Our research group runs a student project on moving about without driven wheels. We need one wooden wheel-leg walking robot for our own experiments and demonstrations. It walks up to a person, waits for a breath, shows with a green or a red lamp whether it smells alcohol, and then walks on or stays put. The legs must do all the driving. A straight path is enough.

It works indoors on level floors and tables. Students will handle it, knock it and jam its feet. They will want to take its running gear off, look at it and put it back during a session.

It must carry three items that we already hold:
- a controller board in the Uno R3 format, 68.6 x 53.3 mm, for 7 to 12 V
- a 9 V block battery, IEC 6LR61, 48.5 x 26.5 x 17.5 mm at most
- an alcohol sensor module, 36.5 x 20 mm, which takes 150 mA at 5 V and needs free air.

The maker is a small model-making workshop in wood. Its router cuts sheet that lies flat, and one person does all the assembly by hand.

| Need | Target or limit |
|---|---|
| Number | 1 a year |
| Length x width x height | 320 x 125 x 180 mm at most |
| Mass, ready to walk | 300 g at most |
| Walking speed | at least 80 mm/s |
| Foot lift above the floor, at its highest | at least 10 mm |
| Change of body pitch within a step | 4° at most |
| Standing | does not fall when stopped anywhere in its stride |
| Jammed foot | no damage with the motor stalled |
| Stop | one hand switch cuts the motor, even with an adapter or USB lead plugged in |
| Service | legs and wheels come off without tools |

**Design reasoning**

**What the brief asks of the structure**

The estimated mass is 254 g, so I let one toe carry the whole weight, rounded up to 2.5 N. The hard case is a jammed foot with the motor stalled. Both cases size the legs.

**1. Two legs in front, two idle wheels behind**

The robot must stand wherever it stops, so three points must always bear. With legs alone, working in pairs half a turn apart, that takes six. Each leg has nine flat pieces and five pins, too much hand work for one person. Two legs and two trailing wheels always give two wheels and a toe.

Battery and gearmotor sit forward and the controller sits over the axle. I estimate the mass centre 45 mm ahead of the axle. With the toe at its rearmost, 118 mm ahead along the floor, it lies about 16 mm inside the line from wheel to toe.

**2. One motor for both legs**

Two motors could steer, but would need sensors to keep the legs in step. Steering isn't asked for. One TT gearmotor (1:48) with a shaft end on each side carries both cranks, and the shaft's flats hold them half a turn apart.

**3. A linkage that flattens the step**

The simplest leg moves its toe in a circle. For 80 mm/s at 60 rpm it needs a 20 mm radius. The toe then dips 20 mm in each step, about 140 mm from the axle: 20/140 rad = 8° of nodding, twice the limit.

Instead, a 9 mm crank drives two links. The upper one (59.5 mm) rocks a triangular hip plate, and the lower one (61.5 mm) swings the rear shin. Plate and rear shin hang on one hip rod, 42 mm ahead of the motor shaft. A front shin and the rear shin carry the foot. The toe sweeps about 60 mm while it bears, the body nods about 3°, and the returning toe rises about 15 mm above the floor.

**4. Torque and the jammed foot**

A stride asks an estimated 0.008 N m at most. The gearmotor gives 0.04 running and 0.078 stalled.

In mid-stroke the toe moves about 25 mm per radian of crank, so a stall puts 0.078/0.025 = 3.1 N on it. With the toe 122 mm below the hip and the crank pin 48 mm behind it, the hip carries about 11 N. I design for 12 N.

- Hip rod, 2 mm steel: the leg's middle is 8.5 mm outside the post. 12 x 8.5 / 0.785 = 130 MPa.
- Hip post, 2 mm maple: the nearer post takes 15.6 N. Its tenon is 8.9 mm wide at the reliefs, 13 mm below the rod, which gives about 8 MPa.

**5. Leg layers**

Upper links and both shins are pairs of 2 mm maple sticks, with the grain along them. Hip plate and foot, 2.5 mm MDF, and the single lower link run between the pairs, so the five steel pins of a leg are held on both sides. A 2.8 mm collar on each spaces the pair and leaves the MDF 0.15 mm free on each side.

The tight spot is where the upper link passes the top of the rear shin in the same layer. The shin ends only 3.8 mm beyond the hip rod's axis, which leaves 1.8 mm, or an estimated 1.3 mm with all play taken up.

**6. Locating the gearmotor**

That gap depends on the distance from shaft to hip. A 2.9 mm steel peg in the gearbox's 3 mm mounting hole sets it. The peg sits in an MDF cheek, tenoned through a maple shim into the deck. Hot-melt only keeps the gearbox on its peg.

The cranks are plywood, with a 9 mm long hub over the 8 mm flats, and push on by hand.

**7. Deck, axle and wheels**

The deck is 3 mm MDF: 70 mm wide under the controller, 30 mm between the legs, 40 mm at the nose for the posts' mortises.

The wheels are 120 mm across, in 5 mm MDF. Six windows remove 42% of each disc, about 35 g for the pair. They turn on a fixed 3 mm phosphor bronze axle, glued in a groove of the 5 mm MDF carrier. A radial knock of 50 N on one wheel bends the axle to about 170 MPa, more than a wooden dowel stands. Sideways at the rim, with the robot held, it would reach 50 x 60 / 2.65 = 1130 MPa and bend the axle for good, so axle and wheel hub must be made thicker.

**8. Off by hand**

The outer beads of crank pins, hip rod and axle hold brass inserts and screw up to a shoulder. The shoulder sets the side play, so tightening can't clamp a leg or wheel. Two beads free a leg; one frees a wheel.

**9. Power and stop**

The toggle on the shield sits in the battery's plus line, the motor's only supply. From there a step-up converter and a diode feed the controller, and the diode keeps an adapter or USB from running the motor. With the diode alone, a half-used battery would leave the controller about 6.5 V at a stall, below its rated 7 V and close to the 6 V its regulator needs. The converter, a small module on the shield, makes 7.5 V of it, and 7.2 V is left behind the diode. The motor is pulsed at two thirds at most: 9 x 2/3 = 6 V, its rating. The controller stops it after half a second over 0.4 A, with a resettable fuse behind that. The sensor's heater is on only while the robot stands, to spare the battery. The sensor overhangs the tail, in free air.

The battery lies on the gearbox on a gel pad. Its leads drop beside the controller to a keyed plug, and two leads arch from the shield to the motor. No wire crosses a moving joint.

**Making one robot**

- Flat wood is routed, without moulds. Inner corners keep a radius of at least 1.2 mm; tenons and mortises get corner reliefs.
- Wheel bore and rim are cut in one set-up, so the wheel runs true. Crank bore and pin hole are too, so both throws match.
- Beads, pins and rods are turned.
- Bought or supplied: gearmotor, controller, sensor, battery and snap, step-up converter, switch, lamps, inserts, standoffs, screws, connectors, gel pad, sleeves, leads and the shield's circuit parts. The shield is a made FR4 board.

**Assembly**

1. Glue carrier, standoffs and posts into the deck; pass the hip rod through the posts.
2. Glue on shim and cheek with its peg. Slide on the gearmotor and run the hot-melt.
3. Put spacer beads on the hip rod and push on the cranks.
4. Glue pins into the inner sticks and inner beads; let them cure.
5. Lay up each leg dry. Screw on the end beads, glue the outer beads, then glue the hip rod, now centred.
6. Load the controller's program, screw the board down, and add shield, leads and battery.
7. Fit the wheels to the axle and glue it into its groove.

**Check against the brief**

- Number: met; nothing needs special tooling.
- Size: met, about 277 x 110 x 161 mm at the worst points of the stride, within 320 x 125 x 180 mm.
- Mass: 254 g estimated; to be weighed.
- Speed: 2 x 60 mm a turn at 60 rpm, below the expected 80 rpm, is 120 mm/s without slip. To be tested, as the bare MDF toe may slip; if it does, it needs a rubber sole.
- Foot lift: met, about 15 mm for the 10 asked.
- Pitch change: met, about 3° of the 4° allowed.
- Standing: to be tested; it rests on the estimated mass centre.
- Jammed foot: to be tested. Near the ends of the toe's stroke a jam can load the leg beyond 12 N. I must first work out the load for the whole turn and, if a part can't bear it, cut the motor's duty.
- Knocks: not met sideways at a wheel's rim; axle and wheel hub must be made thicker.
- Stop: met by the circuit as described; its diode, transistors and fuses aren't modelled.
- Service: legs and wheels need no tools, provided that fingers can break the low-strength thread locker on their beads; to be tested. Putting them back within a session isn't shown: the locker must cure afresh, so the beads need a dry thread lock. The gearmotor needs a hot-air gun.
- Breath test: not shown. The heater starts cold at each stop, so the sensor's warm-up must be measured and the wait set to it.

Trade-offs I accept: it can't steer, and only gear friction holds it. Its works are uncovered and can nip a finger. That stays open: they need a side guard, or the group must say whether it takes them bare. The motor stands before the USB socket, so the controller comes off its standoffs for a new program. The step-up converter drains a half-used battery faster. At an estimated 90% efficiency it takes 7.5 x 0.21 / 0.9 = 1.75 W while the sensor's heater is on. That is 0.25 A at the 6.9 V the battery then gives, against 0.21 A without the converter. Walking takes 0.16 A against 0.15 A.

design.py (build123d, millimetres) builds the pieces and their assembly, and ends with product, the parts list, where each made piece names the folder of its shop programs. Its other words: bodies: what moves as one, the first standing still; joins: how the copies of a body hold; joints: a tree, each at 0 in the pose drawn; loops: pins that close a linkage; couples: gears, screws, belts and cables; rolls: how it runs on the floor; cables: drawn only; order: each copy with the way it comes from, and how far; show: about six seconds of the product at work; along: threaded on before the wire is fixed; yearly: how many are made in a year; spec: the ratings, loads, sizes and flows of such a product; drives: what moves each axis; balances: it walks, flies, swims or balances; unit: two parts of one bought reducer or screw. Part 1 of 2:

FILE: design.py
"""Wooden wheel-leg walker: one gearmotor cranks two stick legs, which pull a deck on two idle wheels."""
import math

from build123d import *


# The deck's frame: u forward from the axle, y to the left, w up from the axle.

# Stock and fits
STICK_W, STICK_T = 9.5, 2
PLATE_T = 2.5  # brown fibreboard of hip plates and feet
PIN_D, AXLE_D = 2, 3
GLUE_PLAY, RUN_PLAY = 0.1, 0.2  # on the diameter
PRESS = 0.06  # interference of plugged contacts
SIDE_PLAY = 0.15  # between faces that turn on each other, set by the pins' collars and the rods' shoulders
LEAD_IN = 0.3
ROOT_RELIEF_D, RELIEF_D = 2.1, 1.6  # clear the cutter's radius out of a tenon's root and a mortise's corner
PIN_GLUED, PIN_FREE = PIN_D + GLUE_PLAY, PIN_D + RUN_PLAY
COLLAR_D, COLLAR_L = 3.2, PLATE_T + 2 * SIDE_PLAY  # the middle of a leg's pin, which spaces the sticks and carries the plate
COLLAR_FREE = COLLAR_D + RUN_PLAY

# The outer beads of axle, hip rod and crank pins hold a brass insert, and screw up to the rod's shoulder
ROD_TIP, AXLE_TIP = (1.6, 4.5, 0.35, 1.15), (2, 6.2, 0.4, 1.5)  # thread, length, pitch, diameter of the relief
TIP_RELIEF_W = 1
ROD_INSERT, AXLE_INSERT = (2.6, 4), (3, 6)  # across, long

# Wheels
WHEEL_D, WHEEL_T, TRACK = 120, 5, 92
WHEEL_HOLES = 3
BIG_HOLE_D, BIG_HOLE_R = 40, 30
SMALL_HOLE_D, SMALL_HOLE_R = 20, 42.5
RIGHT_WHEEL_ANGLE, LEFT_WHEEL_ANGLE = 19, -24
WHEEL_BEAD_D, WHEEL_BEAD_L = 8, 6.5
WHEEL_BEAD_OFF = (WHEEL_T + WHEEL_BEAD_L) / 2 + SIDE_PLAY
AXLE_L = TRACK + WHEEL_T + 2 * (SIDE_PLAY + AXLE_TIP[1])

# Deck and axle carrier
DECK_T, DECK_TOP = 3, 26
DECK_W, DECK_TAIL, DECK_STEP, DECK_CORNER = 70, -52, 60, 3
TONGUE_W = 30
DECK_UNDER = DECK_TOP - DECK_T
CARRIER_T, CARRIER_DROP = 5, 6.5
AXLE_SEAT = 1  # depth of the groove that the axle is glued in
CARRIER_U = AXLE_SEAT - (AXLE_D + GLUE_PLAY + CARRIER_T) / 2
TENON_W, TENON_PITCH = 14, 30
EAR_Y, EAR_TOP = TRACK / 2 - WHEEL_BEAD_OFF - WHEEL_BEAD_L / 2, 4  # the carrier's ears stop the inner beads
POST_TOP = 4.5
POST_HEEL, HEEL_H = 7, 2  # braces the post against a stalled motor
POST_TENON, NOSE_W = 11, 40  # the nose is wide enough for the posts' mortises
SHIM_L, SHIM_T = 34, 1  # under the gearbox
CHEEK_REAR, CHEEK_L, CHEEK_H, CHEEK_TENON = 75, 22, 7.5, 16  # the gearbox lies against it with its left side
PEG_D, PEG_L = 2.9, 10  # from the cheek into the gearbox's lower mounting hole
BATTERY_PAD = (28, 16, 1)
STANDOFF_D, STANDOFF_L = 4.2, 6  # through the deck; they lift the controller's solder tails clear of it
BOARD_SCREW_D, BOARD_SCREW_L = 2.5, 6

# TT gearmotor, about its output shaft: x forward, z along the shaft
BOX_H, BOX_W, BOX_FRONT, BOX_REAR, BOX_CORNER, BOX_WALL = 22.4, 18.8, 11, -26, 4, 1.2
CRADLE_W, CRADLE_REAR = 17, -37
MOUNT_D, MOUNT_X, MOUNT_PITCH = 3, -20.6, 17.5
SCREW_D, SCREW_L, SCREW_X, SCREW_PITCH = 2, 14, -23, 12.4
CORE_HOLE_D, CORE_HOLE_X, CORE_HOLE_PITCH = 1.8, -24, 18.8
TAB_L, TAB_W, TAB_T = 5, 5, 2.6
NUB_D, NUB_H = 4, 1.5
HOOK_X, HOOK_L, HOOK_W, HOOK_H = -33.5, 3, 5, 1.8
STRAP_W, STRAP_T, STRAP_CORNER = 11, 0.8, 2
SHAFT_D, SHAFT_FLATS, SHAFT_L, SHAFT_FLAT_L = 5.4, 3.6, 36.8, 8
CAN_D, CAN_FLATS, CAN_L, CAN_WALL, CAP_L = 20, 15, 20, 0.6, 5  # size 130 motor
CAN_REAR = BOX_REAR - CAN_L
CAP_REAR = CAN_REAR - CAP_L
NOSE_D, NOSE_L, TAIL_BOSS_D, TAIL_BOSS_L = 6, 1.6, 7, 2.2
ROTOR_D, ROTOR_L, ROTOR_X, SPINDLE_D, SPINDLE_L, POLES = 12.6, 8, -35.5, 2, 36.5, 3
COMMUTATOR_D, BRUSH_X, BRUSH_W, BRUSH_T = 3.4, -47.5, 1.6, 0.3
TAG_Y, TAG_Z, WIRE_D = 6.4, -9, 1.3
TAG_WAYS = {"upper": Vector(-5, -5, -5).normalized(), "lower": Vector(-7, 3, -1).normalized()}
TAG_L, SLEEVE_D, SLEEVE_Z, SLEEVE_L = 3.5, 2.8, 1.8, 7
RUNNING_TORQUE, STALL_TORQUE, FREE_RPM = 0.04, 0.078, 200  # N m, at 6 V
MODULE = 0.5
PINION_TEETH, CROWN_TEETH, FIRST_TEETH, SECOND_TEETH, OUTPUT_TEETH = 8, (24, 9), (36, 15), (30, 15), 30
JOURNAL_D, GEAR_PIN_D, GEAR_PIN_L = 5.5, 2, 17.6
GEAR_PIN_X = -MODULE * (SECOND_TEETH[1] + OUTPUT_TEETH) / 2
GEAR_PLAY, BACKLASH = 0.1, 0.2
CROWN_Z, FIRST_Z, SECOND_Z, OUTPUT_Z = (-4, -2.6, 2.7), (-1.2, 0.8, 5.2), (2.8, 4.8, 8), (5.3, 8.1)  # faces of the gears
SECOND_RATIO = -OUTPUT_TEETH / SECOND_TEETH[1]
FIRST_RATIO = -SECOND_RATIO * SECOND_TEETH[0] / FIRST_TEETH[1]
CROWN_RATIO = -FIRST_RATIO * FIRST_TEETH[0] / CROWN_TEETH[1]
ROTOR_RATIO = CROWN_RATIO * CROWN_TEETH[0] / PINION_TEETH

# Linkage. O: crank shaft, A: crank pin, P: hip rod, B and C: top and front of the hip plate,
# D and E: middle and end of the rear shin, F: end of the front shin
SHAFT_O = Vector(103.5, DECK_TOP + SHIM_T + BOX_H / 2)
HIP_P = Vector(145.5, 38)
CRANK_R, CRANK_W = 9, 15
CRANK_T, HUB_D, CRANK_PRESS = 9, 10, 0.01  # a push fit that a hand undoes
CORNER_HOLE_D = 1.2  # clears the shaft's four edges
CRANK_ANGLE = 133  # the right one; the left is half a turn on
UPPER_L, LOWER_L, SHIN_L, SHIN_TO_D = 59.5, 61.5, 59.5, 42
UPPER_ENDS, LOWER_ENDS, FRONT_SHIN_ENDS = (5.5, 6.5), (5, 6), (5.5, 5)  # beyond the first and the last hole
REAR_SHIN_ENDS = (3.8, 5)  # short at the hip: the upper link passes by 1.8, or 1.3 with the play of all pins taken up
HIP_PB, HIP_PC, HIP_BC, HIP_RIM, HIP_TIP_R = 30, 28, 30, 3.7, 0.5
FOOT_PITCH = 25
TOE, TOE_R = Vector(-18, -61.5), 0.7  # from E, with F along x
FOOT_TOP = [(32, 0), (23.5, 7), (14, -5), (2, 4.5), (-3, 4.5)]
INNER_R = 1.2  # what the cutter leaves in a corner
DECK_NOSE = HIP_P.X + STICK_W / 2
POST_U = HIP_P.X - POST_HEEL / 2
CHEEK_AT = Vector(CHEEK_REAR + CHEEK_L / 2, (BOX_W + PLATE_T) / 2)
PEG_AT = SHAFT_O + Vector(MOUNT_X, -MOUNT_PITCH / 2)

# Layers of a leg, from the robot's middle
LEG_Y = 25.5
STICK_OFF = (COLLAR_L + STICK_T) / 2
STACK_OFF = STICK_OFF + STICK_T / 2
BEAD_D, BEAD_L, END_BEAD_L = 6, 5, 4.8
BEAD_OFF = STACK_OFF + BEAD_L / 2
SHOULDER_OFF = STACK_OFF + 2 * SIDE_PLAY
POST_Y = (TONGUE_W + STICK_T) / 2
CRANK_Y = SHAFT_L / 2 - SHAFT_FLAT_L + CRANK_T - PLATE_T / 2
SPACER_D = 12
PIN_L = 16
HIP_ROD_L = 2 * (LEG_Y + SHOULDER_OFF + ROD_TIP[1])
CRANK_PIN_L = HIP_ROD_L / 2 - CRANK_Y + PLATE_T / 2

# 9 V block, IEC 6LR61
BATTERY_L, BATTERY_W, BATTERY_H, BATTERY_U = 45, 26.5, 17, 69.5
JACKET_R, JACKET_RIM, JACKET_DEPTH = 2.5, 1.4, 0.6  # the steel jacket is rolled over both end plates
STUD_PITCH, STUD_D, STUD_L, CUP_D = 12.7, 5.7, 3.2, 8.4
SNAP_W, SNAP_H, SNAP_T, SNAP_GAP = 25, 12, 4, 3.6

# Controller and shield, in the Arduino Uno R3's own layout: x from the USB end, y from the power header's edge
UNO_L, UNO_W, UNO_SIDE_L, UNO_U = 68.6, 53.3, 66, 28
PCB_T, GRID, POST_SQ = 1.6, 2.54, 0.64
SOCKET_H, SOCKET_DEPTH, STRIP_H = 8.5, 6.5, 2.5
POWER_ROW, ANALOG_ROW = (8, 36.83, 2.54), (6, 57.15, 2.54)  # ways, middle
HIGH_ROW, LOW_ROW = (10, 30.23, 50.8), (8, 54.61, 50.8)
UNO_ROWS = (POWER_ROW, ANALOG_ROW, HIGH_ROW, LOW_ROW)
UNO_HOLES = [(14, 2.5), (15.2, 50.8), (66, 7.6), (66, 35.6)]
STANDOFFS = [(UNO_U - x, UNO_W / 2 - y) for x, y in UNO_HOLES]
USB_AT, JACK_AT, CHIP_AT, CRYSTAL_AT = (-5.5, 38.1), (-1.9, 7.6), (46.4, 16.4), (19, 26)
CHIP_WAYS = 14
SHIELD_FRONT, SHIELD_CORNER = 4.5, 1.5
SHIELD_Z = PCB_T + SOCKET_H + STRIP_H
SHIELD_TOP = SHIELD_Z + PCB_T
LEAD_HOLE_D, LEAD_TAIL = 1, 1.4
GREEN_AT, GREEN_D, GREEN_H, GREEN_RAISE = (54, 23), 10, 13.5, 8.5
RED_AT, RED_D, RED_H, RED_RAISE = (39.5, 25.5), 5, 6, 14
SWITCH_AT, SWITCH_BODY, BUSH_D, BUSH_H = (42, 13), (5.2, 8.2, 8), 5, 4.5
LEVER_L, LEVER_LEAN = 11.5, 22
LEVER_Z = SWITCH_BODY[2] + BUSH_H - 1
MOTOR_SOCKET_AT, JUMPER_L, JUMPER_GAP = (7.5, 18.5), 14, 2.5
BATTERY_SOCKET_AT, PH_PITCH, PH_BACK, PH_FRONT = (11.5, 47), 2, 1.35, 6.25  # JST PH
SENSOR_ROW_AT, SENSOR_WAYS = (62.5, 30), 4
SENSOR_BOARD, SENSOR_OFF = (36.5, 20, 1.2), 22
CONVERTER_AT, CONVERTER_WAYS, CONVERTER_BOARD, COIL = (16, 28), 3, (15.5, 15.5, 1.2), (5, 5, 3)


def toward(length, angle):
    """A step in the side plane."""
    return Vector(length, 0).rotate(Axis.Z, angle)


def heading(a, b):
    return math.degrees(math.atan2(b.Y - a.Y, b.X - a.X))


def meet(a, from_a, b, from_b, hand):
    """Where two links from a and b meet: left of the line a to b for hand 1, right of it for -1."""
    span = (b - a).length
    turn = math.degrees(math.acos((from_a**2 + span**2 - from_b**2) / (2 * from_a * span)))
    return a + toward(from_a, heading(a, b) + hand * turn)


def leg_pins(crank_angle):
    """The pins and the toe T of a leg, in the deck's frame."""
    a = SHAFT_O + toward(CRANK_R, crank_angle)
    b = meet(a, UPPER_L, HIP_P, HIP_PB, 1)
    c = meet(HIP_P, HIP_PC, b, HIP_BC, -1)
    d = meet(a, LOWER_L, HIP_P, SHIN_TO_D, -1)
    e = HIP_P + toward(SHIN_L, heading(HIP_P, d))
    f = meet(e, FOOT_PITCH, c, SHIN_L, -1)
    return dict(O=SHAFT_O, P=HIP_P, A=a, B=b, C=c, D=d, E=e, F=f, T=e + TOE.rotate(Axis.Z, heading(e, f)))


def pitch_on(toe):
    """How far the deck tips up about the axle when this toe stands on the floor."""
    return math.degrees(math.asin((TOE_R - WHEEL_D / 2) / toe.length)) - heading(Vector(), toe)


RIGHT, LEFT = -1, 1
SIDES = (RIGHT, LEFT)
LEGS = {RIGHT: leg_pins(CRANK_ANGLE), LEFT: leg_pins(CRANK_ANGLE - 180)}
PITCH = pitch_on(LEGS[RIGHT]["T"])
DECK = Pos(0, 0, WHEEL_D / 2) * Rot(0, -PITCH, 0)
UNO = DECK * Pos(UNO_U, UNO_W / 2, DECK_UNDER + STANDOFF_L) * Rot(0, 0, 180)
SHIELD = UNO * Pos(0, 0, SHIELD_TOP)
SENSOR = SHIELD * Pos(*SENSOR_ROW_AT, STRIP_H)
GEARBOX = DECK * Pos(SHAFT_O.X, 0, SHAFT_O.Y) * Rot(-90, 0, 0)
BATTERY = DECK * Pos(BATTERY_U, 0, SHAFT_O.Y + BOX_H / 2 + BATTERY_PAD[2] + BATTERY_H / 2)
BATTERY_SOCKET = SHIELD * Pos(*BATTERY_SOCKET_AT)
JUMPERS = [SHIELD * Pos(MOTOR_SOCKET_AT[0], MOTOR_SOCKET_AT[1] + k * GRID / 2, SOCKET_H + JUMPER_GAP) for k in (1, -1)]
TAGS = {name: Plane((BRUSH_X, side * TAG_Y, TAG_Z), z_dir=TAG_WAYS[name]) for name, side in (("upper", -1), ("lower", 1))}
ON_BASE = (Align.CENTER, Align.CENTER, Align.MIN)
HANGING = (Align.CENTER, Align.CENTER, Align.MAX)


def on_side(spot, y, angle=0):
    """Stands a flat piece in the side plane, its top face to the right."""
    return DECK * Pos(spot.X, y, spot.Y) * Rot(90, 0, 0) * Rot(0, 0, angle)


def on_leg(side, pins, out=0):
    """The place at a leg's pin, headed for a second pin if one is named, so far outward from the leg's middle."""
    spots = [LEGS[side][pin] for pin in pins]
    return on_side(spots[0], side * (LEG_Y + out), heading(*spots) if len(spots) > 1 else 0)


def threaded(side):
    """Turns a piece on that side so that its top face, with the lead-ins, looks to the robot's middle."""
    return Rot(0 if side == LEFT else 180, 0, 0)


def meshed(angle, teeth, mate_teeth, way):
    """The angle of a gear that lies in direction way from its mate and has a gap where this has a tooth."""
    return way + 180 + 180 / mate_teeth - (angle - way) * teeth / mate_teeth


OUTPUT_ANGLE = -CRANK_ANGLE
SECOND_ANGLE = meshed(OUTPUT_ANGLE, OUTPUT_TEETH, SECOND_TEETH[1], 180)
FIRST_ANGLE = meshed(SECOND_ANGLE, SECOND_TEETH[0], FIRST_TEETH[1], 0)
CROWN_ANGLE = meshed(FIRST_ANGLE, FIRST_TEETH[0], CROWN_TEETH[1], 180)
ROTOR_ANGLE = (180 + 180 / CROWN_TEETH[0] - CROWN_ANGLE) * CROWN_TEETH[0] / PINION_TEETH


# Wooden pieces. Flat ones lie about z = 0 and have their lead-ins on top.

def drill(holes, thickness, both=False):
    """Holes (x, y, diameter) through the plate in hand, each with its lead-in on top or on both faces."""
    for x, y, d in holes:
        for turn in (0, 180) if both else (0,):
            with Locations(Pos(x, y) * Rot(turn, 0, 0) * Pos(0, 0, thickness / 2)):
                CounterSinkHole(d / 2, d / 2 + LEAD_IN, counter_sink_angle=90)


def tenon(width, height):
    """It stands on a shoulder along x, with a relief in each root."""
    with BuildSketch(mode=Mode.PRIVATE) as section:
        Rectangle(width, height, align=(Align.CENTER, Align.MIN))
        chamfer(section.vertices().group_by(Axis.Y)[-1], LEAD_IN)
        with Locations((0, ROOT_RELIEF_D / 2)), GridLocations(width, 0, 2, 1):
            Circle(ROOT_RELIEF_D / 2, mode=Mode.SUBTRACT)
    return section.sketch


def mortise(width, thickness):
    """The window for a tenon that is so wide along x, with a relief in each corner."""
    with BuildSketch(mode=Mode.PRIVATE) as section:
        Rectangle(width + GLUE_PLAY, thickness + GLUE_PLAY)
        with GridLocations(width + GLUE_PLAY - RELIEF_D, thickness + GLUE_PLAY, 2, 2):
            Circle(RELIEF_D / 2)
    return section.sketch


def stick(holes, before, beyond):
    """A round-ended stick along x with holes (x, diameter); it reaches so far before the first and beyond the last."""
    start, end = holes[0][0] - before, holes[-1][0] + beyond
    with BuildPart() as piece:
        with BuildSketch(), Locations(((start + end) / 2, 0)):
            SlotOverall(end - start, STICK_W)
        extrude(amount=STICK_T / 2, both=True)
        drill([(x, 0, d) for x, d in holes], STICK_T)
    return piece.part


def make_upper_link():
    return stick([(0, PIN_FREE), (UPPER_L, PIN_GLUED)], *UPPER_ENDS)


def make_lower_link():
    return stick([(0, PIN_FREE), (LOWER_L, COLLAR_FREE)], *LOWER_ENDS)


def make_rear_shin():
    return stick([(0, PIN_FREE), (SHIN_TO_D, PIN_GLUED), (SHIN_L, PIN_GLUED)], *REAR_SHIN_ENDS)


def make_front_shin():
    return stick([(0, PIN_GLUED), (SHIN_L, PIN_GLUED)], *FRONT_SHIN_ENDS)


def make_hip_post():
    """x runs up from the hip rod, y rearward. Its shoulders stand on the deck and set the rod's height."""
    sole, crown, edge = DECK_TOP - HIP_P.Y, POST_TOP - STICK_W / 2, STICK_W / 2
    heel, instep = edge + POST_HEEL, sole + POST_HEEL
    with BuildPart() as post:
        with BuildSketch() as outline:
            Polygon((sole, -edge), (crown, -edge), (crown, edge), (instep, edge), (sole + HEEL_H, heel), (sole, heel), align=None)
            fillet(outline.vertices().sort_by_distance((instep, edge, 0))[0], INNER_R)
            with Locations((crown, 0)):
                Circle(edge)
            with Locations((sole, HIP_P.X - POST_U)):
                add(tenon(POST_TENON, DECK_T), rotation=90)
        extrude(amount=STICK_T / 2, both=True)
        drill([(0, 0, PIN_GLUED)], STICK_T)
    return post.part


def make_hip_plate():
    p, c = Vector(), Vector(HIP_PC, 0)
    pins = [p, c, meet(p, HIP_PB, c, HIP_BC, 1)]
    with BuildPart() as plate:
        with BuildSketch() as outline:
            Polygon(*pins, align=None)
            offset(amount=HIP_RIM, kind=Kind.INTERSECTION)
            fillet(outline.vertices(), HIP_TIP_R)
        extrude(amount=PLATE_T / 2, both=True)
        drill([(pin.X, pin.Y, d) for pin, d in zip(pins, (PIN_FREE, COLLAR_FREE, COLLAR_FREE))], PLATE_T, both=True)
    return plate.part


def make_foot():
    front, rear = ((Vector(corner) - TOE).normalized() for corner in (FOOT_TOP[0], FOOT_TOP[-1]))
    tip = TOE - (front + rear).normalized() * TOE_R / math.sin(math.radians(front.get_angle(rear) / 2))
    with BuildPart() as foot:
        with BuildSketch() as outline:
            Polygon(tip, *FOOT_TOP, align=None)
            fillet(outline.vertices().sort_by(Axis.Y)[1:], INNER_R)
            fillet(outline.vertices().sort_by(Axis.Y)[0], TOE_R)
        extrude(amount=PLATE_T / 2, both=True)
        drill([(0, 0, COLLAR_FREE), (FOOT_PITCH, 0, COLLAR_FREE)], PLATE_T, both=True)
    return foot.part


def shaft_section(tight=0):
    """The TT gearmotor's shaft end, 5.4 across and 3.6 over its flats."""
    with BuildSketch(mode=Mode.PRIVATE) as section:
        Circle((SHAFT_D - tight) / 2)
        Rectangle(2 * SHAFT_D, SHAFT_FLATS - tight, mode=Mode.INTERSECT)
    return section.sketch


def shaft_corners():
    return [Vector(corner) for corner in shaft_section(CRANK_PRESS).vertices() if abs(corner.Y) > 1]


def make_crank():
    """The flats carry the torque. The hub seats on the shaft's shoulder, and the leg keeps it from creeping off."""
    with BuildPart() as crank:
        with BuildSketch(), Locations((CRANK_R / 2, 0)):
            SlotCenterToCenter(CRANK_R, CRANK_W)
        extrude(amount=PLATE_T / 2, both=True)
        drill([(CRANK_R, 0, PIN_GLUED)], PLATE_T)
        with Locations((0, 0, -PLATE_T / 2)):
            Cylinder(HUB_D / 2, CRANK_T, align=ON_BASE)
        extrude(shaft_section(CRANK_PRESS), CRANK_T, both=True, mode=Mode.SUBTRACT)
        chamfer(crank.faces().sort_by(Axis.Z)[-1].inner_wires()[0].edges(), LEAD_IN)
        with Locations(*shaft_corners()):
            Cylinder(CORNER_HOLE_D / 2, 2 * CRANK_T, mode=Mode.SUBTRACT)
    return crank.part


def make_wheel():
    with BuildPart() as wheel:
        with BuildSketch():
            Circle(WHEEL_D / 2)
            with PolarLocations(BIG_HOLE_R, WHEEL_HOLES):
                Circle(BIG_HOLE_D / 2, mode=Mode.SUBTRACT)
            with PolarLocations(SMALL_HOLE_R, WHEEL_HOLES, 180 / WHEEL_HOLES):
                Circle(SMALL_HOLE_D / 2, mode=Mode.SUBTRACT)
        extrude(amount=WHEEL_T / 2, both=True)
        drill([(0, 0, AXLE_D + RUN_PLAY)], WHEEL_T)
    return wheel.part


def make_deck():
    nose_l, from_rear = STICK_W + POST_HEEL, (Align.MIN, Align.CENTER)
    nose_u = DECK_NOSE - nose_l
    with BuildPart() as deck:
        with BuildSketch() as outline:
            with Locations((DECK_TAIL, 0)):
                Rectangle(DECK_STEP - DECK_TAIL, DECK_W, align=from_rear)
                Rectangle(DECK_NOSE - DECK_TAIL, TONGUE_W, align=from_rear)
            with Locations((nose_u, 0)):
                Rectangle(nose_l, NOSE_W, align=from_rear)
            fillet(outline.vertices().filter_by_position(Axis.X, DECK_STEP - 1, DECK_STEP + 1), DECK_CORNER)
            fillet(outline.vertices().filter_by_position(Axis.X, nose_u - 1, nose_u + 1), INNER_R)
            with Locations((CARRIER_U, 0)), GridLocations(0, TENON_PITCH, 1, 2):
                add(mortise(TENON_W, CARRIER_T), rotation=90, mode=Mode.SUBTRACT)
            with Locations((POST_U, 0)), GridLocations(0, 2 * POST_Y, 1, 2):
                add(mortise(POST_TENON, STICK_T), mode=Mode.SUBTRACT)
            with Locations(CHEEK_AT):
                add(mortise(CHEEK_TENON, PLATE_T), mode=Mode.SUBTRACT)
        extrude(amount=DECK_T / 2, both=True)
        drill([(*spot, STANDOFF_D + GLUE_PLAY) for spot in STANDOFFS], DECK_T)
    return deck.part


def make_motor_shim():
    """From the middle of the cheek, whose tenon passes through it; it lies flush with the tongue's left edge."""
    with BuildPart() as shim:
        with BuildSketch():
            with Locations((-CHEEK_L / 2, TONGUE_W / 2 - CHEEK_AT.Y)):
                Rectangle(SHIM_L, (TONGUE_W + BOX_W) / 2, align=(Align.MIN, Align.MAX))
            add(mortise(CHEEK_TENON, PLATE_T), mode=Mode.SUBTRACT)
        extrude(amount=SHIM_T / 2, both=True)
    return shim.part


def make_motor_cheek():
    """x runs forward, y up from the shim. Its face sets the plane of the cranks, and its peg their distance from the hip rod."""
    with BuildPart() as cheek:
        with BuildSketch() as outline:
            Rectangle(CHEEK_L, CHEEK_H, align=(Align.CENTER, Align.MIN))
            fillet(outline.vertices().group_by(Axis.Y)[-1], DECK_CORNER)
            add(tenon(CHEEK_TENON, SHIM_T + DECK_T), rotation=180)
        extrude(amount=PLATE_T / 2, both=True)
        drill([(PEG_AT.X - CHEEK_AT.X, PEG_AT.Y - DECK_TOP - SHIM_T, PEG_D + GLUE_PLAY)], PLATE_T)
    return cheek.part


def make_axle_carrier():
    """x runs across the robot, y up from the axle; the top face looks forward."""
    from_top = (Align.CENTER, Align.MAX)
    with BuildPart() as carrier:
        with BuildSketch() as outline:
            with Locations((0, EAR_TOP)):
                Rectangle(2 * EAR_Y, EAR_TOP + CARRIER_DROP, align=from_top)
            with Locations((0, DECK_UNDER)):
                Rectangle(DECK_W, DECK_UNDER + CARRIER_DROP, align=from_top)
            fillet(outline.vertices().group_by(Axis.Y)[1].sort_by(Axis.X)[1:3], INNER_R)
            with Locations((0, DECK_UNDER)), GridLocations(TENON_PITCH, 0, 2, 1):
                add(tenon(TENON_W, DECK_T))
        extrude(amount=CARRIER_T / 2, both=True)
        with BuildSketch(Plane.YZ), Locations((0, -CARRIER_U)):
            Circle((AXLE_D + GLUE_PLAY) / 2)
        extrude(amount=DECK_W, both=True, mode=Mode.SUBTRACT)
    return carrier.part


def bead(diameter, length, bore):
    with BuildPart() as piece:
        with BuildSketch(Plane.XZ):
            Circle(diameter / 2)
            Rectangle(diameter, length, align=(Align.MIN, Align.CENTER), mode=Mode.INTERSECT)
        revolve(axis=Axis.Z)
        drill([(0, 0, bore)], length)
    return piece.part


def make_bead():
    return bead(BEAD_D, BEAD_L, PIN_GLUED)


def make_end_bead():
    return bead(BEAD_D, END_BEAD_L, ROD_INSERT[0] + GLUE_PLAY)


def make_wheel_bead():
    return bead(WHEEL_BEAD_D, WHEEL_BEAD_L, AXLE_D + GLUE_PLAY)


def make_crank_spacer():
    with BuildPart() as spacer:
        Cylinder(SPACER_D / 2, PLATE_T)
        drill([(0, 0, PIN_GLUED)], PLATE_T)
    return spacer.part


# Rods

def rod(diameter, length):
    with BuildPart() as piece:
        Cylinder(diameter / 2, length)
        chamfer(piece.edges().filter_by(GeomType.CIRCLE), LEAD_IN)
    return piece.part


def tipped_rod(diameter, length, tip, both):
    """A rod with a threaded tip and a shoulder at its top end, or at both."""
    thread, tip_l, _, relief_d = tip
    shoulder = length / 2 - tip_l
    with BuildPart() as piece:
        with Locations((0, 0, shoulder)):
            Cylinder(diameter / 2, length - tip_l * (2 if both else 1), align=HANGING)
        for turn in (0, 180) if both else (0,):
            with Locations(Rot(turn, 0, 0) * Pos(0, 0, shoulder)):
                Cylinder(relief_d / 2, TIP_RELIEF_W, align=ON_BASE)
                with Locations((0, 0, TIP_RELIEF_W)):
                    Cylinder(thread / 2, tip_l - TIP_RELIEF_W, align=ON_BASE)
        rims = piece.edges().filter_by(GeomType.CIRCLE).sort_by(Axis.Z)
        chamfer([rims[0], rims[-1]], LEAD_IN)
    return piece.part


def make_pin():
    with BuildPart() as pin:
        add(rod(PIN_D, PIN_L))
        Cylinder(COLLAR_D / 2, COLLAR_L)
    return pin.part


def make_peg():
    return rod(PEG_D, PEG_L)


def make_crank_pin():
    return tipped_rod(PIN_D, CRANK_PIN_L, ROD_TIP, both=False)


def make_hip_rod():
    return tipped_rod(PIN_D, HIP_ROD_L, ROD_TIP, both=True)


def make_axle():
    return tipped_rod(AXLE_D, AXLE_L, AXLE_TIP, both=True)


# The shield

def row(ways, x, y, pitch=GRID, across=False):
    """The pins of a row about (x, y), along x or across it."""
    steps = [(k - (ways - 1) / 2) * pitch for k in range(ways)]
    return [(x, y + step) if across else (x + step, y) for step in steps]


SHIELD_ROWS = {
    "controller": [spot for header in UNO_ROWS for spot in row(*header)],
    "green": row(2, *GREEN_AT),
    "red": row(2, *RED_AT),
    "switch": row(3, *SWITCH_AT, across=True),
    "motor": row(2, *MOTOR_SOCKET_AT, across=True),
    "battery": row(2, *BATTERY_SOCKET_AT, PH_PITCH),
    "sensor": row(SENSOR_WAYS, *SENSOR_ROW_AT, across=True),
    "converter": row(CONVERTER_WAYS, *CONVERTER_AT, across=True),
}


def make_shield():
    with BuildPart() as shield:
        with BuildSketch():
            with Locations((SHIELD_FRONT, 0)):
                RectangleRounded(UNO_SIDE_L - SHIELD_FRONT, UNO_W, SHIELD_CORNER, align=Align.MIN)
            with Locations(*(spot for spots in SHIELD_ROWS.values() for spot in spots)):
                Circle(LEAD_HOLE_D / 2, mode=Mode.SUBTRACT)
        extrude(amount=PCB_T)
    return shield.part


# The bought gearmotor. Its inside is that of the common 1:48 unit

def across(x):
    """The plane square to the motor's axis."""
    return Plane.YZ.offset(x)


def flattened(diameter, flats):
    with BuildSketch(mode=Mode.PRIVATE) as section:
        Circle(diameter / 2)
        Rectangle(2 * diameter, flats, mode=Mode.INTERSECT)
    return section.sketch


def gear_section(teeth):
    """Involute teeth of 20 degrees, the first along x."""
    pitch_r, pressure = MODULE * teeth / 2, math.radians(20)
    base_r, root_r, tip_r = pitch_r * math.cos(pressure), pitch_r - 1.15 * MODULE, pitch_r + 0.8 * MODULE

    def flank(r, hand):
        roll = math.acos(min(base_r / r, 1))
        half = (math.pi * MODULE - BACKLASH) / (4 * pitch_r) + math.tan(pressure) - pressure - math.tan(roll) + roll
        return toward(r, hand * math.degrees(half))

    radii = (root_r - 0.1, pitch_r, tip_r)
    with BuildSketch(mode=Mode.PRIVATE) as tooth:
        Polygon(*(flank(r, -1) for r in radii), *(flank(r, 1) for r in reversed(radii)), align=None)
    with BuildSketch(mode=Mode.PRIVATE) as section:
        Circle(root_r)
        with PolarLocations(0, teeth):
            add(tooth.sketch)
    return section.sketch


def gear_shell(side):
    """One half of the housing; the left one takes the screw heads, the right one their threads."""
    half, room = BOX_W / 2, BOX_W / 2 - BOX_WALL
    length, middle = BOX_FRONT - BOX_REAR, (BOX_FRONT + BOX_REAR) / 2
    mounts, screws = row(2, MOUNT_X, 0, MOUNT_PITCH, True), row(2, SCREW_X, 0, SCREW_PITCH, True)
    core_holes, pegs = row(2, CORE_HOLE_X, 0, CORE_HOLE_PITCH, True), row(2, -7, 0, 19, True) + row(2, 8, 0, 16, True)
    keep = Align.MIN if side == LEFT else Align.MAX
    with BuildPart() as shell:
        with BuildSketch() as outline, Locations((middle, 0)):
            Rectangle(length, BOX_H)
            fillet(outline.vertices().group_by(Axis.X)[-1], BOX_CORNER)
        extrude(amount=side * half)
        rim = shell.faces().sort_by(Axis.Z)[-1 if side == LEFT else 0].edges()
        fillet(rim.sort_by(Axis.X)[1:], 1)
        with BuildSketch() as inside:
            with Locations((middle, 0)):
                Rectangle(length - 2 * BOX_WALL, BOX_H - 2 * BOX_WALL)
            fillet(inside.vertices().group_by(Axis.X)[-1], BOX_CORNER - BOX_WALL)
            for spots, boss_r in ((mounts, 2.3), (screws, 2), (core_holes, 1.8), (pegs, 1.3)):
                with Locations(*spots):
                    Circle(boss_r, mode=Mode.SUBTRACT)
        extrude(amount=side * room, mode=Mode.SUBTRACT)
        # cradle for the motor, with the strap's hook
        with BuildSketch(across(BOX_REAR)):
            add(flattened(BOX_H, CRADLE_W))
            add(flattened(CAN_D, CAN_FLATS), mode=Mode.SUBTRACT)
            Rectangle(2 * BOX_H, BOX_H, align=(Align.CENTER, keep), mode=Mode.INTERSECT)
        extrude(amount=CRADLE_REAR - BOX_REAR)
        with Locations((HOOK_X, 0, side * CRADLE_W / 2)):
            Box(HOOK_L, HOOK_W, HOOK_H, align=(Align.CENTER, Align.CENTER, keep))
        with BuildSketch(across(BOX_REAR)):
            Circle(NOSE_D / 2)
        extrude(amount=NOSE_L, mode=Mode.SUBTRACT)
        # nose tab
        with BuildSketch(), Locations((BOX_FRONT + TAB_L / 2, 0)):
            Rectangle(TAB_L, TAB_W)
            Circle(1.3, mode=Mode.SUBTRACT)
        extrude(amount=side * TAB_T / 2)
        # the nub on the flank, and bosses that keep the gears at their heights
        if side == RIGHT:
            with Locations((GEAR_PIN_X, 0, -half)):
                Cylinder(NUB_D / 2, NUB_H, align=HANGING)
            fillet(shell.faces().filter_by(Plane.XY).sort_by_distance((GEAR_PIN_X, 0, -half - NUB_H))[0].edges(), 0.5)
            with Locations((0, 0, -room)):
                Cylinder(4, room + FIRST_Z[0] - GEAR_PLAY, align=ON_BASE)
            with Locations((GEAR_PIN_X, 0, -room)):
                Cylinder(2, room + CROWN_Z[0] - GEAR_PLAY, align=ON_BASE)
        with Locations((GEAR_PIN_X, 0)):
            Cylinder(GEAR_PIN_D / 2, GEAR_PIN_L, mode=Mode.SUBTRACT)
        Cylinder((JOURNAL_D + GEAR_PLAY) / 2, BOX_W, mode=Mode.SUBTRACT)
        with Locations(*mounts):
            Cylinder(MOUNT_D / 2, BOX_W, mode=Mode.SUBTRACT)
        with Locations((0, 0, side * half)), Locations(*core_holes):
            Cylinder(CORE_HOLE_D / 2, half, mode=Mode.SUBTRACT)
        with Locations(*screws):
            Cylinder(SCREW_D / 2, SCREW_L, mode=Mode.SUBTRACT)
            if side == LEFT:
                with Locations((0, 0, SCREW_L / 2)):
                    Cylinder(1.6, half, align=ON_BASE, mode=Mode.SUBTRACT)
        with Locations(*pegs):
            Cylinder(0.7, 2, align=ON_BASE, mode=Mode.SUBTRACT if side == LEFT else Mode.ADD)
    return shell.part


def make_right_shell():
    return gear_shell(RIGHT)


def make_left_shell():
    return gear_shell(LEFT)


def make_shell_screw():
    with BuildPart() as screw:
        Cylinder(1.5, 1.4, align=ON_BASE)
        fillet(screw.edges().sort_by(Axis.Z)[-1], 0.6)
        with Locations((0, 0, 1.4)), PolarLocations(0, 2, angular_range=180):
            Box(1.8, 0.4, 0.8, align=HANGING, mode=Mode.SUBTRACT)
        Cylinder(SCREW_D / 2, SCREW_L, align=HANGING)
    return screw.part


def make_gear_pin():
    return rod(GEAR_PIN_D, GEAR_PIN_L)


def stepped_gear(teeth, heights, bore):
    with BuildPart() as gear:
        for count, low, high in zip(teeth, heights, heights[1:]):
            with BuildSketch(Plane.XY.offset(low)):
                add(gear_section(count))
            extrude(amount=high - low)
        Cylinder((bore + GEAR_PLAY) / 2, BOX_W, mode=Mode.SUBTRACT)
    return gear.part


def make_first_gear():
    return stepped_gear(FIRST_TEETH, FIRST_Z, JOURNAL_D)


def make_second_gear():
    return stepped_gear(SECOND_TEETH, SECOND_Z, GEAR_PIN_D)


def make_crown_gear():
    pitch_r, disc_top = MODULE * CROWN_TEETH[0] / 2, CROWN_Z[1]
    with BuildPart() as crown:
        with Locations((0, 0, disc_top)):
            Cylinder(pitch_r + 1, disc_top - CROWN_Z[0], align=HANGING)
        with BuildSketch(across(pitch_r - 0.3)), Locations((0, disc_top)):
            Trapezoid(0.9, 1, 70, align=(Align.CENTER, Align.MIN))
        tooth = extrude(amount=1.2, mode=Mode.PRIVATE)
        with PolarLocations(0, CROWN_TEETH[0]):
            add(tooth)
        with BuildSketch(Plane.XY.offset(disc_top)):
            add(gear_section(CROWN_TEETH[1]))
        extrude(amount=CROWN_Z[2] - disc_top)
        Cylinder((GEAR_PIN_D + GEAR_PLAY) / 2, BOX_W, mode=Mode.SUBTRACT)
    return crown.part


def make_output_shaft():
    with BuildPart() as shaft:
        with BuildSketch():
            add(shaft_section())
        extrude(amount=SHAFT_L / 2, both=True)
        ends = shaft.edges().group_by(Axis.Z)
        chamfer(ends[0] + ends[-1], LEAD_IN)
        Cylinder(JOURNAL_D / 2, SHAFT_L - 2 * SHAFT_FLAT_L)
        with BuildSketch(Plane.XY.offset(OUTPUT_Z[0])):
            add(gear_section(OUTPUT_TEETH))
        extrude(amount=OUTPUT_Z[1] - OUTPUT_Z[0])
    return shaft.part


def make_motor_can():
    with BuildPart() as can:
        with BuildSketch(across(BOX_REAR)):
            add(flattened(CAN_D, CAN_FLATS))
        extrude(amount=-CAN_L)
        with BuildSketch(across(BOX_REAR - CAN_WALL)):
            add(flattened(CAN_D - 2 * CAN_WALL, CAN_FLATS - 2 * CAN_WALL))
        extrude(amount=-CAN_L, mode=Mode.SUBTRACT)
        with BuildSketch(across(BOX_REAR)):
            Circle(NOSE_D / 2)
        extrude(amount=NOSE_L)
        with BuildSketch(across(BOX_REAR)):
            Circle((SPINDLE_D + GEAR_PLAY) / 2)
        extrude(amount=NOSE_L, both=True, mode=Mode.SUBTRACT)
    return can.part


def make_magnet():
    with BuildPart() as magnet:
        with BuildSketch(across(ROTOR_X)):
            Circle(CAN_D / 2 - CAN_WALL)
            Circle(ROTOR_D / 2 + 0.4, mode=Mode.SUBTRACT)
            Rectangle(CAN_D, 11, align=(Align.MIN, Align.CENTER), mode=Mode.INTERSECT)
        extrude(amount=6, both=True)
    return magnet.part


def brush_section(side):
    """The leaf from the commutator's side out to the tag."""
    touch = (COMMUTATOR_D + BRUSH_T) / 2
    with BuildSketch(mode=Mode.PRIVATE) as section:
        with BuildLine():
            Polyline((side * touch, 1.5), (side * touch, -3.5), (side * TAG_Y, -5), (side * TAG_Y, TAG_Z))
            offset(amount=BRUSH_T / 2, kind=Kind.INTERSECTION)
        make_face()
    return section.sketch


def make_end_cap():
    with BuildPart() as cap:
        with BuildSketch(across(CAN_REAR)):
            add(flattened(CAN_D, CAN_FLATS))
        extrude(amount=-CAP_L)
        fillet(cap.edges().group_by(Axis.X)[0], 1.2)
        with BuildSketch(across(CAP_REAR)):
            Circle(TAIL_BOSS_D / 2)
        extrude(amount=-TAIL_BOSS_L)
        with BuildSketch(across(CAN_REAR)):
            add(flattened(CAN_D - 3, CAN_FLATS - 3))
        extrude(amount=1.5 - CAP_L, mode=Mode.SUBTRACT)
        with BuildSketch(across(CAN_REAR)):
            add([brush_section(side) for side in SIDES])
        extrude(amount=BRUSH_X - BRUSH_W / 2 - CAN_REAR, mode=Mode.SUBTRACT)
        with BuildSketch(across(CAN_REAR)):
            Circle((SPINDLE_D + GEAR_PLAY) / 2)
        extrude(amount=-CAN_L, mode=Mode.SUBTRACT)
    return cap.part


def brush(name, side):
    with BuildPart() as leaf:
        with BuildSketch(across(BRUSH_X)):
            add(brush_section(side))
        extrude(amount=BRUSH_W / 2, both=True)
        with Locations(TAGS[name]), Locations((0, 0, -0.5)):
            Cylinder(WIRE_D / 2, TAG_L + 0.5, align=ON_BASE)
    return leaf.part


def make_upper_brush():
    return brush("upper", -1)


def make_lower_brush():
    return brush("lower", 1)


def make_rotor():
    with BuildPart() as rotor:
        with BuildSketch(across(ROTOR_X)):
            Circle(ROTOR_D / 2)
            Circle(ROTOR_D / 2 - 0.9, mode=Mode.SUBTRACT)
            with PolarLocations(ROTOR_D / 2, POLES, 180 / POLES):
                Rectangle(3, 1.8, mode=Mode.SUBTRACT)
            with PolarLocations(0, POLES):
                Rectangle(ROTOR_D / 2 - 0.5, 1.8, align=(Align.MIN, Align.CENTER))
            Circle(2)
        extrude(amount=ROTOR_L / 2, both=True)
        with BuildSketch(across(CAP_REAR - TAIL_BOSS_L)):
            Circle(SPINDLE_D / 2)
        extrude(amount=SPINDLE_L)
    return rotor.part


def make_winding():
    with BuildPart() as coil:
        with BuildSketch(Plane.XZ.offset(-2.1)), Locations((ROTOR_X, 0)):
            RectangleRounded(ROTOR_L + 4, 5, 2)
            Rectangle(ROTOR_L, 1.8, mode=Mode.SUBTRACT)
        extrude(amount=-2.6)
    return coil.part


def make_commutator():
    with BuildPart() as commutator:
        with BuildSketch(across(CAP_REAR + 1.6)):
            Circle(COMMUTATOR_D / 2 - 0.02)
        extrude(amount=5)
        with BuildSketch(across(CAP_REAR + 6.6)):
            Circle(4)
        extrude(amount=1)
        with BuildSketch(across(CAP_REAR)):
            Circle(SPINDLE_D / 2)
        extrude(amount=CAN_L, mode=Mode.SUBTRACT)
    return commutator.part


def make_motor_pinion():
    with BuildPart() as pinion:
        with BuildSketch(across(BOX_REAR + NOSE_L + GEAR_PLAY)):
            Circle(1.7)
        extrude(amount=3.5)
        with BuildSketch(across(BOX_REAR + NOSE_L + GEAR_PLAY + 3.5)):
            add(gear_section(PINION_TEETH))
        extrude(amount=4.1)
        with BuildSketch(across(BOX_REAR)):
            Circle(SPINDLE_D / 2)
        extrude(amount=CAN_L, mode=Mode.SUBTRACT)
    return pinion.part


def make_motor_strap():
    reach, window, bend_r = HOOK_X + 4.5 - CAP_REAR, HOOK_L + 2, 2
    with BuildPart() as strap:
        with BuildSketch(Plane.XZ), Locations((CAP_REAR + reach, 0)):
            RectangleRounded(2 * (reach + STRAP_T), CRADLE_W + 2 * STRAP_T, bend_r + STRAP_T)
            RectangleRounded(2 * reach, CRADLE_W, bend_r, mode=Mode.SUBTRACT)
            Rectangle(3 * reach, 2 * BOX_W, align=(Align.MAX, Align.CENTER), mode=Mode.INTERSECT)
        extrude(amount=STRAP_W / 2, both=True)
        fillet(strap.edges().filter_by(Axis.Z).group_by(Axis.X)[-1], STRAP_CORNER)
        with Locations((HOOK_X + HOOK_L / 2 - window / 2, 0)):
            Box(window, HOOK_W + 2, 2 * BOX_W, mode=Mode.SUBTRACT)
        with Locations((CAP_REAR, 0)), GridLocations(0, STRAP_W, 1, 2):
            Box(reach, 2, 2 * BOX_W, mode=Mode.SUBTRACT)
        with BuildSketch(across(CAP_REAR)):
            Circle((TAIL_BOSS_D + GEAR_PLAY) / 2)
        extrude(amount=TAIL_BOSS_L, both=True, mode=Mode.SUBTRACT)
    return strap.part


def make_sleeve():
    with BuildPart() as sleeve:
        with BuildSketch(Plane.XY.offset(SLEEVE_Z)):
            Circle(SLEEVE_D / 2)
            Circle(WIRE_D / 2, mode=Mode.SUBTRACT)
        extrude(amount=SLEEVE_L)
    return sleeve.part


# Other bought pieces

def tapped_bush(across, length, thread, align):
    with BuildPart() as bush:
        Cylinder(across / 2, length, align=align)
        Cylinder(thread / 2, length, align=align, mode=Mode.SUBTRACT)
    return bush.part


def make_rod_insert():
    return tapped_bush(*ROD_INSERT, ROD_TIP[0], HANGING)


def make_axle_insert():
    return tapped_bush(*AXLE_INSERT, AXLE_TIP[0], HANGING)


def make_standoff():
    return tapped_bush(STANDOFF_D, STANDOFF_L, BOARD_SCREW_D, ON_BASE)


def make_board_screw():
    """ISO 4762 M2.5, whose small head clears the controller's headers."""
    with BuildPart() as screw:
        Cylinder(2.25, BOARD_SCREW_D, align=ON_BASE)
        Cylinder(BOARD_SCREW_D / 2, BOARD_SCREW_L, align=HANGING)
        rims = screw.edges().filter_by(GeomType.CIRCLE).sort_by(Axis.Z)
        chamfer([rims[0], rims[-1]], 0.25)
        with BuildSketch(Plane.XY.offset(BOARD_SCREW_D)):
            RegularPolygon(1, 6, major_radius=False)
        extrude(amount=-1.4, mode=Mode.SUBTRACT)
    return screw.part


def make_battery_pad():
    with BuildPart() as pad:
        Box(*BATTERY_PAD, align=ON_BASE)
    return pad.part


def make_battery():
    """From the middle of the face that carries the terminals, along x."""
    with BuildPart() as battery:
        with BuildSketch(Plane.YZ):
            RectangleRounded(BATTERY_W, BATTERY_H, JACKET_R)
        extrude(amount=BATTERY_L)
        ends = battery.edges().group_by(Axis.X)
        fillet(ends[0] + ends[-1], 0.8)
        with BuildSketch(Plane.YZ, Plane.YZ.offset(BATTERY_L)):
            RectangleRounded(BATTERY_W - 2 * JACKET_RIM, BATTERY_H - 2 * JACKET_RIM, JACKET_R - JACKET_RIM)
        extrude(amount=JACKET_DEPTH, both=True, mode=Mode.SUBTRACT)
        with BuildSketch(Plane.YZ.offset(JACKET_DEPTH)):
            with Locations((-STUD_PITCH / 2, 0)):
                Circle(STUD_D / 2)
            with Locations((STUD_PITCH / 2, 0)):
                RegularPolygon(CUP_D / 2, 6)
                Circle((STUD_D - PRESS) / 2, mode=Mode.SUBTRACT)
        extrude(amount=-STUD_L - JACKET_DEPTH)
    return battery.part


def make_battery_snap():
    with BuildPart() as snap:
        with BuildSketch(Plane.YZ.offset(-SNAP_GAP)):
            SlotOverall(SNAP_W, SNAP_H)
        extrude(amount=-SNAP_T)
        fillet(snap.edges().group_by(Axis.X)[0], 1)
        with BuildSketch(Plane.YZ.offset(-SNAP_GAP)):
            with Locations((STUD_PITCH / 2, 0)):
                Circle(STUD_D / 2)
            with Locations((-STUD_PITCH / 2, 0)):
                RegularPolygon(CUP_D / 2, 6)
                Circle((STUD_D - PRESS) / 2, mode=Mode.SUBTRACT)
        extrude(amount=STUD_L)
    return snap.part


def make_controller_board():
    joints = SHIELD_ROWS["controller"] + row(2, 3, USB_AT[1], 12, True) + row(2, 7, JACK_AT[1], 6) + row(2, *CRYSTAL_AT, 4.9)
    joints += [spot for x, y in row(2, *CHIP_AT, 3 * GRID, True) for spot in row(CHIP_WAYS, x, y)]
    with BuildPart() as board:
        with BuildSketch():
            Polygon((0, 0), (UNO_SIDE_L, 0), (UNO_SIDE_L, 2.5), (UNO_L, 5.1), (UNO_L, 37.8), (UNO_SIDE_L, 40.4),
                    (UNO_SIDE_L, 51.8), (64.5, UNO_W), (0, UNO_W), align=None)
            with Locations(*UNO_HOLES):
                Circle(1.6, mode=Mode.SUBTRACT)
        extrude(amount=PCB_T)
        with Locations(*joints):
            Cone(0.3, 0.8, 2, align=HANGING)
    return board.part


def make_usb_socket():
    """USB type B, from its mouth along x."""
    with BuildPart() as socket:
        Box(16.3, 12, 10.6, align=(Align.MIN, Align.CENTER, Align.MIN))
        with BuildSketch(Plane.YZ) as mouth, Locations((0, 5.3)):
            Rectangle(8.5, 7.8)
            chamfer(mouth.vertices().group_by(Axis.Y)[-1], 1.5)
            Rectangle(5.6, 3.2, mode=Mode.SUBTRACT)
        extrude(amount=9, mode=Mode.SUBTRACT)
    return socket.part


def make_barrel_jack():
    """For a 5.5 x 2.1 plug, from its mouth along x."""
    with BuildPart() as jack:
        Box(3.5, 9, 10.8, align=(Align.MIN, Align.CENTER, Align.MIN))
        with BuildSketch(Plane.YZ):
            Rectangle(9, 6.3, align=(Align.CENTER, Align.MIN))
            with Locations((0, 6.3)):
                Circle(4)
        extrude(amount=13.5)
        with BuildSketch(Plane.YZ), Locations((0, 6.3)):
            Circle(3.1)
            Circle(1, mode=Mode.SUBTRACT)
        extrude(amount=10, mode=Mode.SUBTRACT)
    return jack.part


def make_microcontroller():
    """DIP-28 in its socket."""
    with BuildPart() as chip:
        Box(35.5, 10, 3.5, align=ON_BASE)
        Box(34.5, 6.5, 7.5, align=ON_BASE)
        with GridLocations(GRID, 0, CHIP_WAYS, 1):
            Box(1.2, 7.8, 6, align=ON_BASE)
    return chip.part


def make_capacitor():
    with BuildPart() as capacitor:
        Box(6.5, 6.5, 1, align=ON_BASE)
        Cylinder(3.1, 5.5, align=ON_BASE)
    return capacitor.part


def make_crystal():
    with BuildPart() as crystal:
        with BuildSketch():
            SlotOverall(11, 4.5)
        extrude(amount=3.5)
    return crystal.part


def socket_strip(ways, tails=0):
    with BuildPart() as strip:
        Box(ways * GRID, GRID, SOCKET_H, align=ON_BASE)
        with GridLocations(GRID, 0, ways, 1):
            with Locations((0, 0, SOCKET_H)):
                Box(POST_SQ - PRESS, POST_SQ - PRESS, SOCKET_DEPTH, align=HANGING, mode=Mode.SUBTRACT)
            if tails:
                Box(POST_SQ, POST_SQ, tails, align=HANGING)
    return strip.part


def make_header_6():
    return socket_strip(6)


def make_header_8():
    return socket_strip(8)


def make_header_10():
    return socket_strip(10)


def make_motor_socket():
    return socket_strip(2, PCB_T + LEAD_TAIL)


def pin_strip(ways):
    with BuildPart() as strip:
        Box(ways * GRID, GRID, STRIP_H, align=ON_BASE)
        with GridLocations(GRID, 0, ways, 1):
            Box(POST_SQ, POST_SQ, STRIP_H, align=ON_BASE, mode=Mode.SUBTRACT)
    return strip.part


def strip_pin(below):
    with BuildPart() as pin:
        with Locations((0, 0, -below)):
            Box(POST_SQ, POST_SQ, below + STRIP_H + PCB_T + LEAD_TAIL, align=ON_BASE)
    return pin.part


def make_header_pin():
    return strip_pin(SOCKET_DEPTH - 0.5)


def make_sensor_pin():
    return strip_pin(PCB_T + LEAD_TAIL)


def make_pin_strip_4():
    return pin_strip(SENSOR_WAYS)


def make_pin_strip_6():
    return pin_strip(6)


def make_pin_strip_8():
    return pin_strip(8)


def make_pin_strip_10():
    return pin_strip(10)

def make_jumper_plug():
    with BuildPart() as plug:
        Box(2.5, 2.5, JUMPER_L, align=ON_BASE)
        Box(POST_SQ, POST_SQ, JUMPER_GAP + SOCKET_DEPTH, align=HANGING)
    return plug.part


def plug_section(tight=0):
    """JST PH, two ways, with its key."""
    with BuildSketch(mode=Mode.PRIVATE) as section, Locations((0, 0.6)):
        Rectangle(4.7 - tight, 3.4, align=(Align.CENTER, Align.MIN))
        Rectangle(1.6, 4.2, align=(Align.CENTER, Align.MIN))
    return section.sketch


def make_battery_socket():
    with BuildPart() as socket:
        with Locations((0, -PH_BACK)):
            Box(5.9, PH_BACK + PH_FRONT, 4.8, align=(Align.CENTER, Align.MIN, Align.MIN))
        with BuildSketch(Plane.XZ.offset(-PH_FRONT)):
            add(plug_section(PRESS))
        extrude(amount=5, mode=Mode.SUBTRACT)
        with GridLocations(PH_PITCH, 0, 2, 1):
            Box(POST_SQ, POST_SQ, PCB_T + LEAD_TAIL, align=HANGING)
    return socket.part


def make_battery_plug():
    with BuildPart() as plug:
        with BuildSketch(Plane.XZ.offset(-PH_FRONT - 2)):
            add(plug_section())
        extrude(amount=7)
    return plug.part


def make_converter():
    """The step-up module on its pins, from its pin row along x."""
    with BuildPart() as converter:
        Box(GRID, CONVERTER_WAYS * GRID, STRIP_H, align=ON_BASE)
        with GridLocations(0, GRID, 1, CONVERTER_WAYS):
            Box(POST_SQ, POST_SQ, PCB_T + LEAD_TAIL, align=HANGING)
        with Locations((-GRID / 2, 0, STRIP_H)):
            Box(*CONVERTER_BOARD, align=(Align.MIN, Align.CENTER, Align.MIN))
        with Locations((CONVERTER_BOARD[0] / 2, 0, STRIP_H + CONVERTER_BOARD[2])):
            Box(*COIL, align=ON_BASE)
    return converter.part


def lamp(diameter, height, raised, top_r):
    """An LED on its leads, above the board's face."""
    with BuildPart() as led:
        with Locations((0, 0, raised)):
            Cylinder(diameter / 2, height, align=ON_BASE)
            fillet(led.edges().sort_by(Axis.Z)[-1], top_r)
            Cylinder(diameter / 2 + 0.4, diameter / 5, align=ON_BASE)
            with GridLocations(GRID, 0, 2, 1):
                Box(POST_SQ, POST_SQ, raised + PCB_T + LEAD_TAIL, align=HANGING)
    return led.part


def make_green_lamp():
    return lamp(GREEN_D, GREEN_H, GREEN_RAISE, GREEN_D / 2 - 0.1)


def make_red_lamp():
    return lamp(RED_D, RED_H, RED_RAISE, 0.6)


def make_switch_body():
    with BuildPart() as body:
        Box(*SWITCH_BODY, align=ON_BASE)
        with GridLocations(0, GRID, 1, 3):
            Box(POST_SQ, POST_SQ, PCB_T + LEAD_TAIL, align=HANGING)
    return body.part


def make_switch_bush():
    with BuildPart() as bush:
        with BuildSketch(Plane.XY.offset(SWITCH_BODY[2])):
            Circle(BUSH_D / 2)
            Circle(1.7, mode=Mode.SUBTRACT)
        extrude(amount=BUSH_H)
    return bush.part


def make_switch_lever():
    with BuildPart() as lever:
        Cone(0.9, 1.3, LEVER_L, align=ON_BASE)
        fillet(lever.edges().sort_by(Axis.Z)[-1], 1)
        Sphere(1.68)
    return lever.part


def make_sensor_board():
    """From its pin row along x."""
    with BuildPart() as board:
        with BuildSketch():
            with Locations((-GRID, 0)):
                RectangleRounded(*SENSOR_BOARD[:2], 2, align=(Align.MIN, Align.CENTER))
            with GridLocations(0, GRID, 1, SENSOR_WAYS):
                Circle(LEAD_HOLE_D / 2, mode=Mode.SUBTRACT)
        extrude(amount=SENSOR_BOARD[2])
    return board.part


def make_sensor_can():
    """The mesh cap, and the ring with a rolled lip that crimps it to the base."""
    with BuildPart() as can:
        with BuildSketch(Plane.XZ) as half:
            Polygon((0, 0), (9, 0), (9, 3.5), (9.5, 3.5), (9.5, 4.5), (7.5, 4.5), (6.5, 13), (0, 13), align=None)
            fillet(half.vertices().group_by(Axis.Y)[-1].sort_by(Axis.X)[-1], 1.5)
            fillet(half.vertices().group_by(Axis.X)[-1], 0.4)
        revolve(axis=Axis.Z)
    return can.part


def make_sensor_socket():
    with BuildPart() as socket:
        Cylinder(9, 8.5, align=HANGING)
        fillet(socket.edges().sort_by(Axis.Z)[0], 3)
    return socket.part


if __name__ == "__main__":
    upper_link, lower_link, rear_shin, front_shin = make_upper_link(), make_lower_link(), make_rear_shin(), make_front_shin()
    hip_plate, foot, crank, crank_spacer, hip_post = make_hip_plate(), make_foot(), make_crank(), make_crank_spacer(), make_hip_post()
    wheel, wheel_bead, small_bead, pin, crank_pin = make_wheel(), make_wheel_bead(), make_bead(), make_pin(), make_crank_pin()
    end_bead, rod_insert, axle_insert = make_end_bead(), make_rod_insert(), make_axle_insert()
    shell_screw, magnet, winding, sleeve = make_shell_screw(), make_magnet(), make_winding(), make_sleeve()
    header_8, pin_strip_8, capacitor, jumper_plug = make_header_8(), make_pin_strip_8(), make_capacitor(), make_jumper_plug()
    header_pin, sensor_pin, standoff, board_screw = make_header_pin(), make_sensor_pin(), make_standoff(), make_board_screw()
    hub, rotor_at, gear_pin_at = Vector(), GEARBOX * Rot(ROTOR_ANGLE, 0, 0), GEARBOX * Pos(GEAR_PIN_X, 0)
    on_uno, on_headers, switch_at = UNO * Pos(0, 0, PCB_T), UNO * Pos(0, 0, PCB_T + SOCKET_H), SHIELD * Pos(*SWITCH_AT)
    assembly = Compound(children=[
        DECK * Pos(0, 0, DECK_TOP - DECK_T / 2) * make_deck(),  # Deck-1
        DECK * Pos(CARRIER_U, 0, 0) * Location(Plane.YZ) * make_axle_carrier(),  # Axle carrier-1
        on_side(hub, 0) * make_axle(),  # Axle-1
        on_side(hub, RIGHT * TRACK / 2, RIGHT_WHEEL_ANGLE) * threaded(RIGHT) * wheel,  # Wheel-1
        on_side(hub, LEFT * TRACK / 2, LEFT_WHEEL_ANGLE) * threaded(LEFT) * wheel,  # Wheel-2
        *[on_side(hub, s * (TRACK / 2 + k * WHEEL_BEAD_OFF)) * threaded(-k * s) * wheel_bead for s in SIDES for k in (-1, 1)],  # Wheel bead
        *[on_side(hub, s * ((TRACK + WHEEL_T) / 2 + SIDE_PLAY)) * threaded(s) * axle_insert for s in SIDES],  # Axle insert
        *[on_side(HIP_P, s * POST_Y, 90) * hip_post for s in SIDES],  # Hip post
        on_side(HIP_P, 0) * make_hip_rod(),  # Hip rod-1
        *[on_leg(s, "OA", CRANK_Y - LEG_Y) * threaded(s) * crank for s in SIDES],  # Crank
        *[on_leg(s, "A", CRANK_Y + PLATE_T - LEG_Y) * threaded(s) * crank_spacer for s in SIDES],  # Crank spacer
        *[on_leg(s, "AB", k * STICK_OFF) * threaded(s) * upper_link for s in SIDES for k in (-1, 1)],  # Upper link
        *[on_leg(s, "AD") * threaded(s) * lower_link for s in SIDES],  # Lower link
        *[on_leg(s, "PE", k * STICK_OFF) * threaded(s) * rear_shin for s in SIDES for k in (-1, 1)],  # Rear shin
        *[on_leg(s, "CF", k * STICK_OFF) * threaded(s) * front_shin for s in SIDES for k in (-1, 1)],  # Front shin
        *[on_leg(s, "PC") * hip_plate for s in SIDES],  # Hip plate
        *[on_leg(s, "EF") * foot for s in SIDES],  # Foot
        *[on_leg(s, "A", CRANK_Y + (CRANK_PIN_L - PLATE_T) / 2 - LEG_Y) * threaded(-s) * crank_pin for s in SIDES],  # Crank pin
        *[on_leg(s, at) * pin for s in SIDES for at in "BCDEF"],  # Pin
        *[on_leg(s, at, k * BEAD_OFF) * threaded(k * s) * small_bead for s in SIDES for at in "BCDEF" for k in (-1, 1)],  # Bead
        on_side(HIP_P, RIGHT * (POST_Y + (STICK_T + BEAD_L) / 2)) * threaded(RIGHT) * small_bead,  # Bead-21
        on_side(HIP_P, LEFT * (POST_Y + (STICK_T + BEAD_L) / 2)) * threaded(LEFT) * small_bead,  # Bead-22
        *[on_leg(s, at, SHOULDER_OFF + END_BEAD_L / 2) * threaded(-s) * end_bead for s in SIDES for at in "AP"],  # End bead
        *[on_leg(s, at, SHOULDER_OFF) * threaded(s) * rod_insert for s in SIDES for at in "AP"],  # Rod insert
        DECK * Pos(CHEEK_AT.X, CHEEK_AT.Y, DECK_TOP + SHIM_T / 2) * make_motor_shim(),  # Motor shim-1
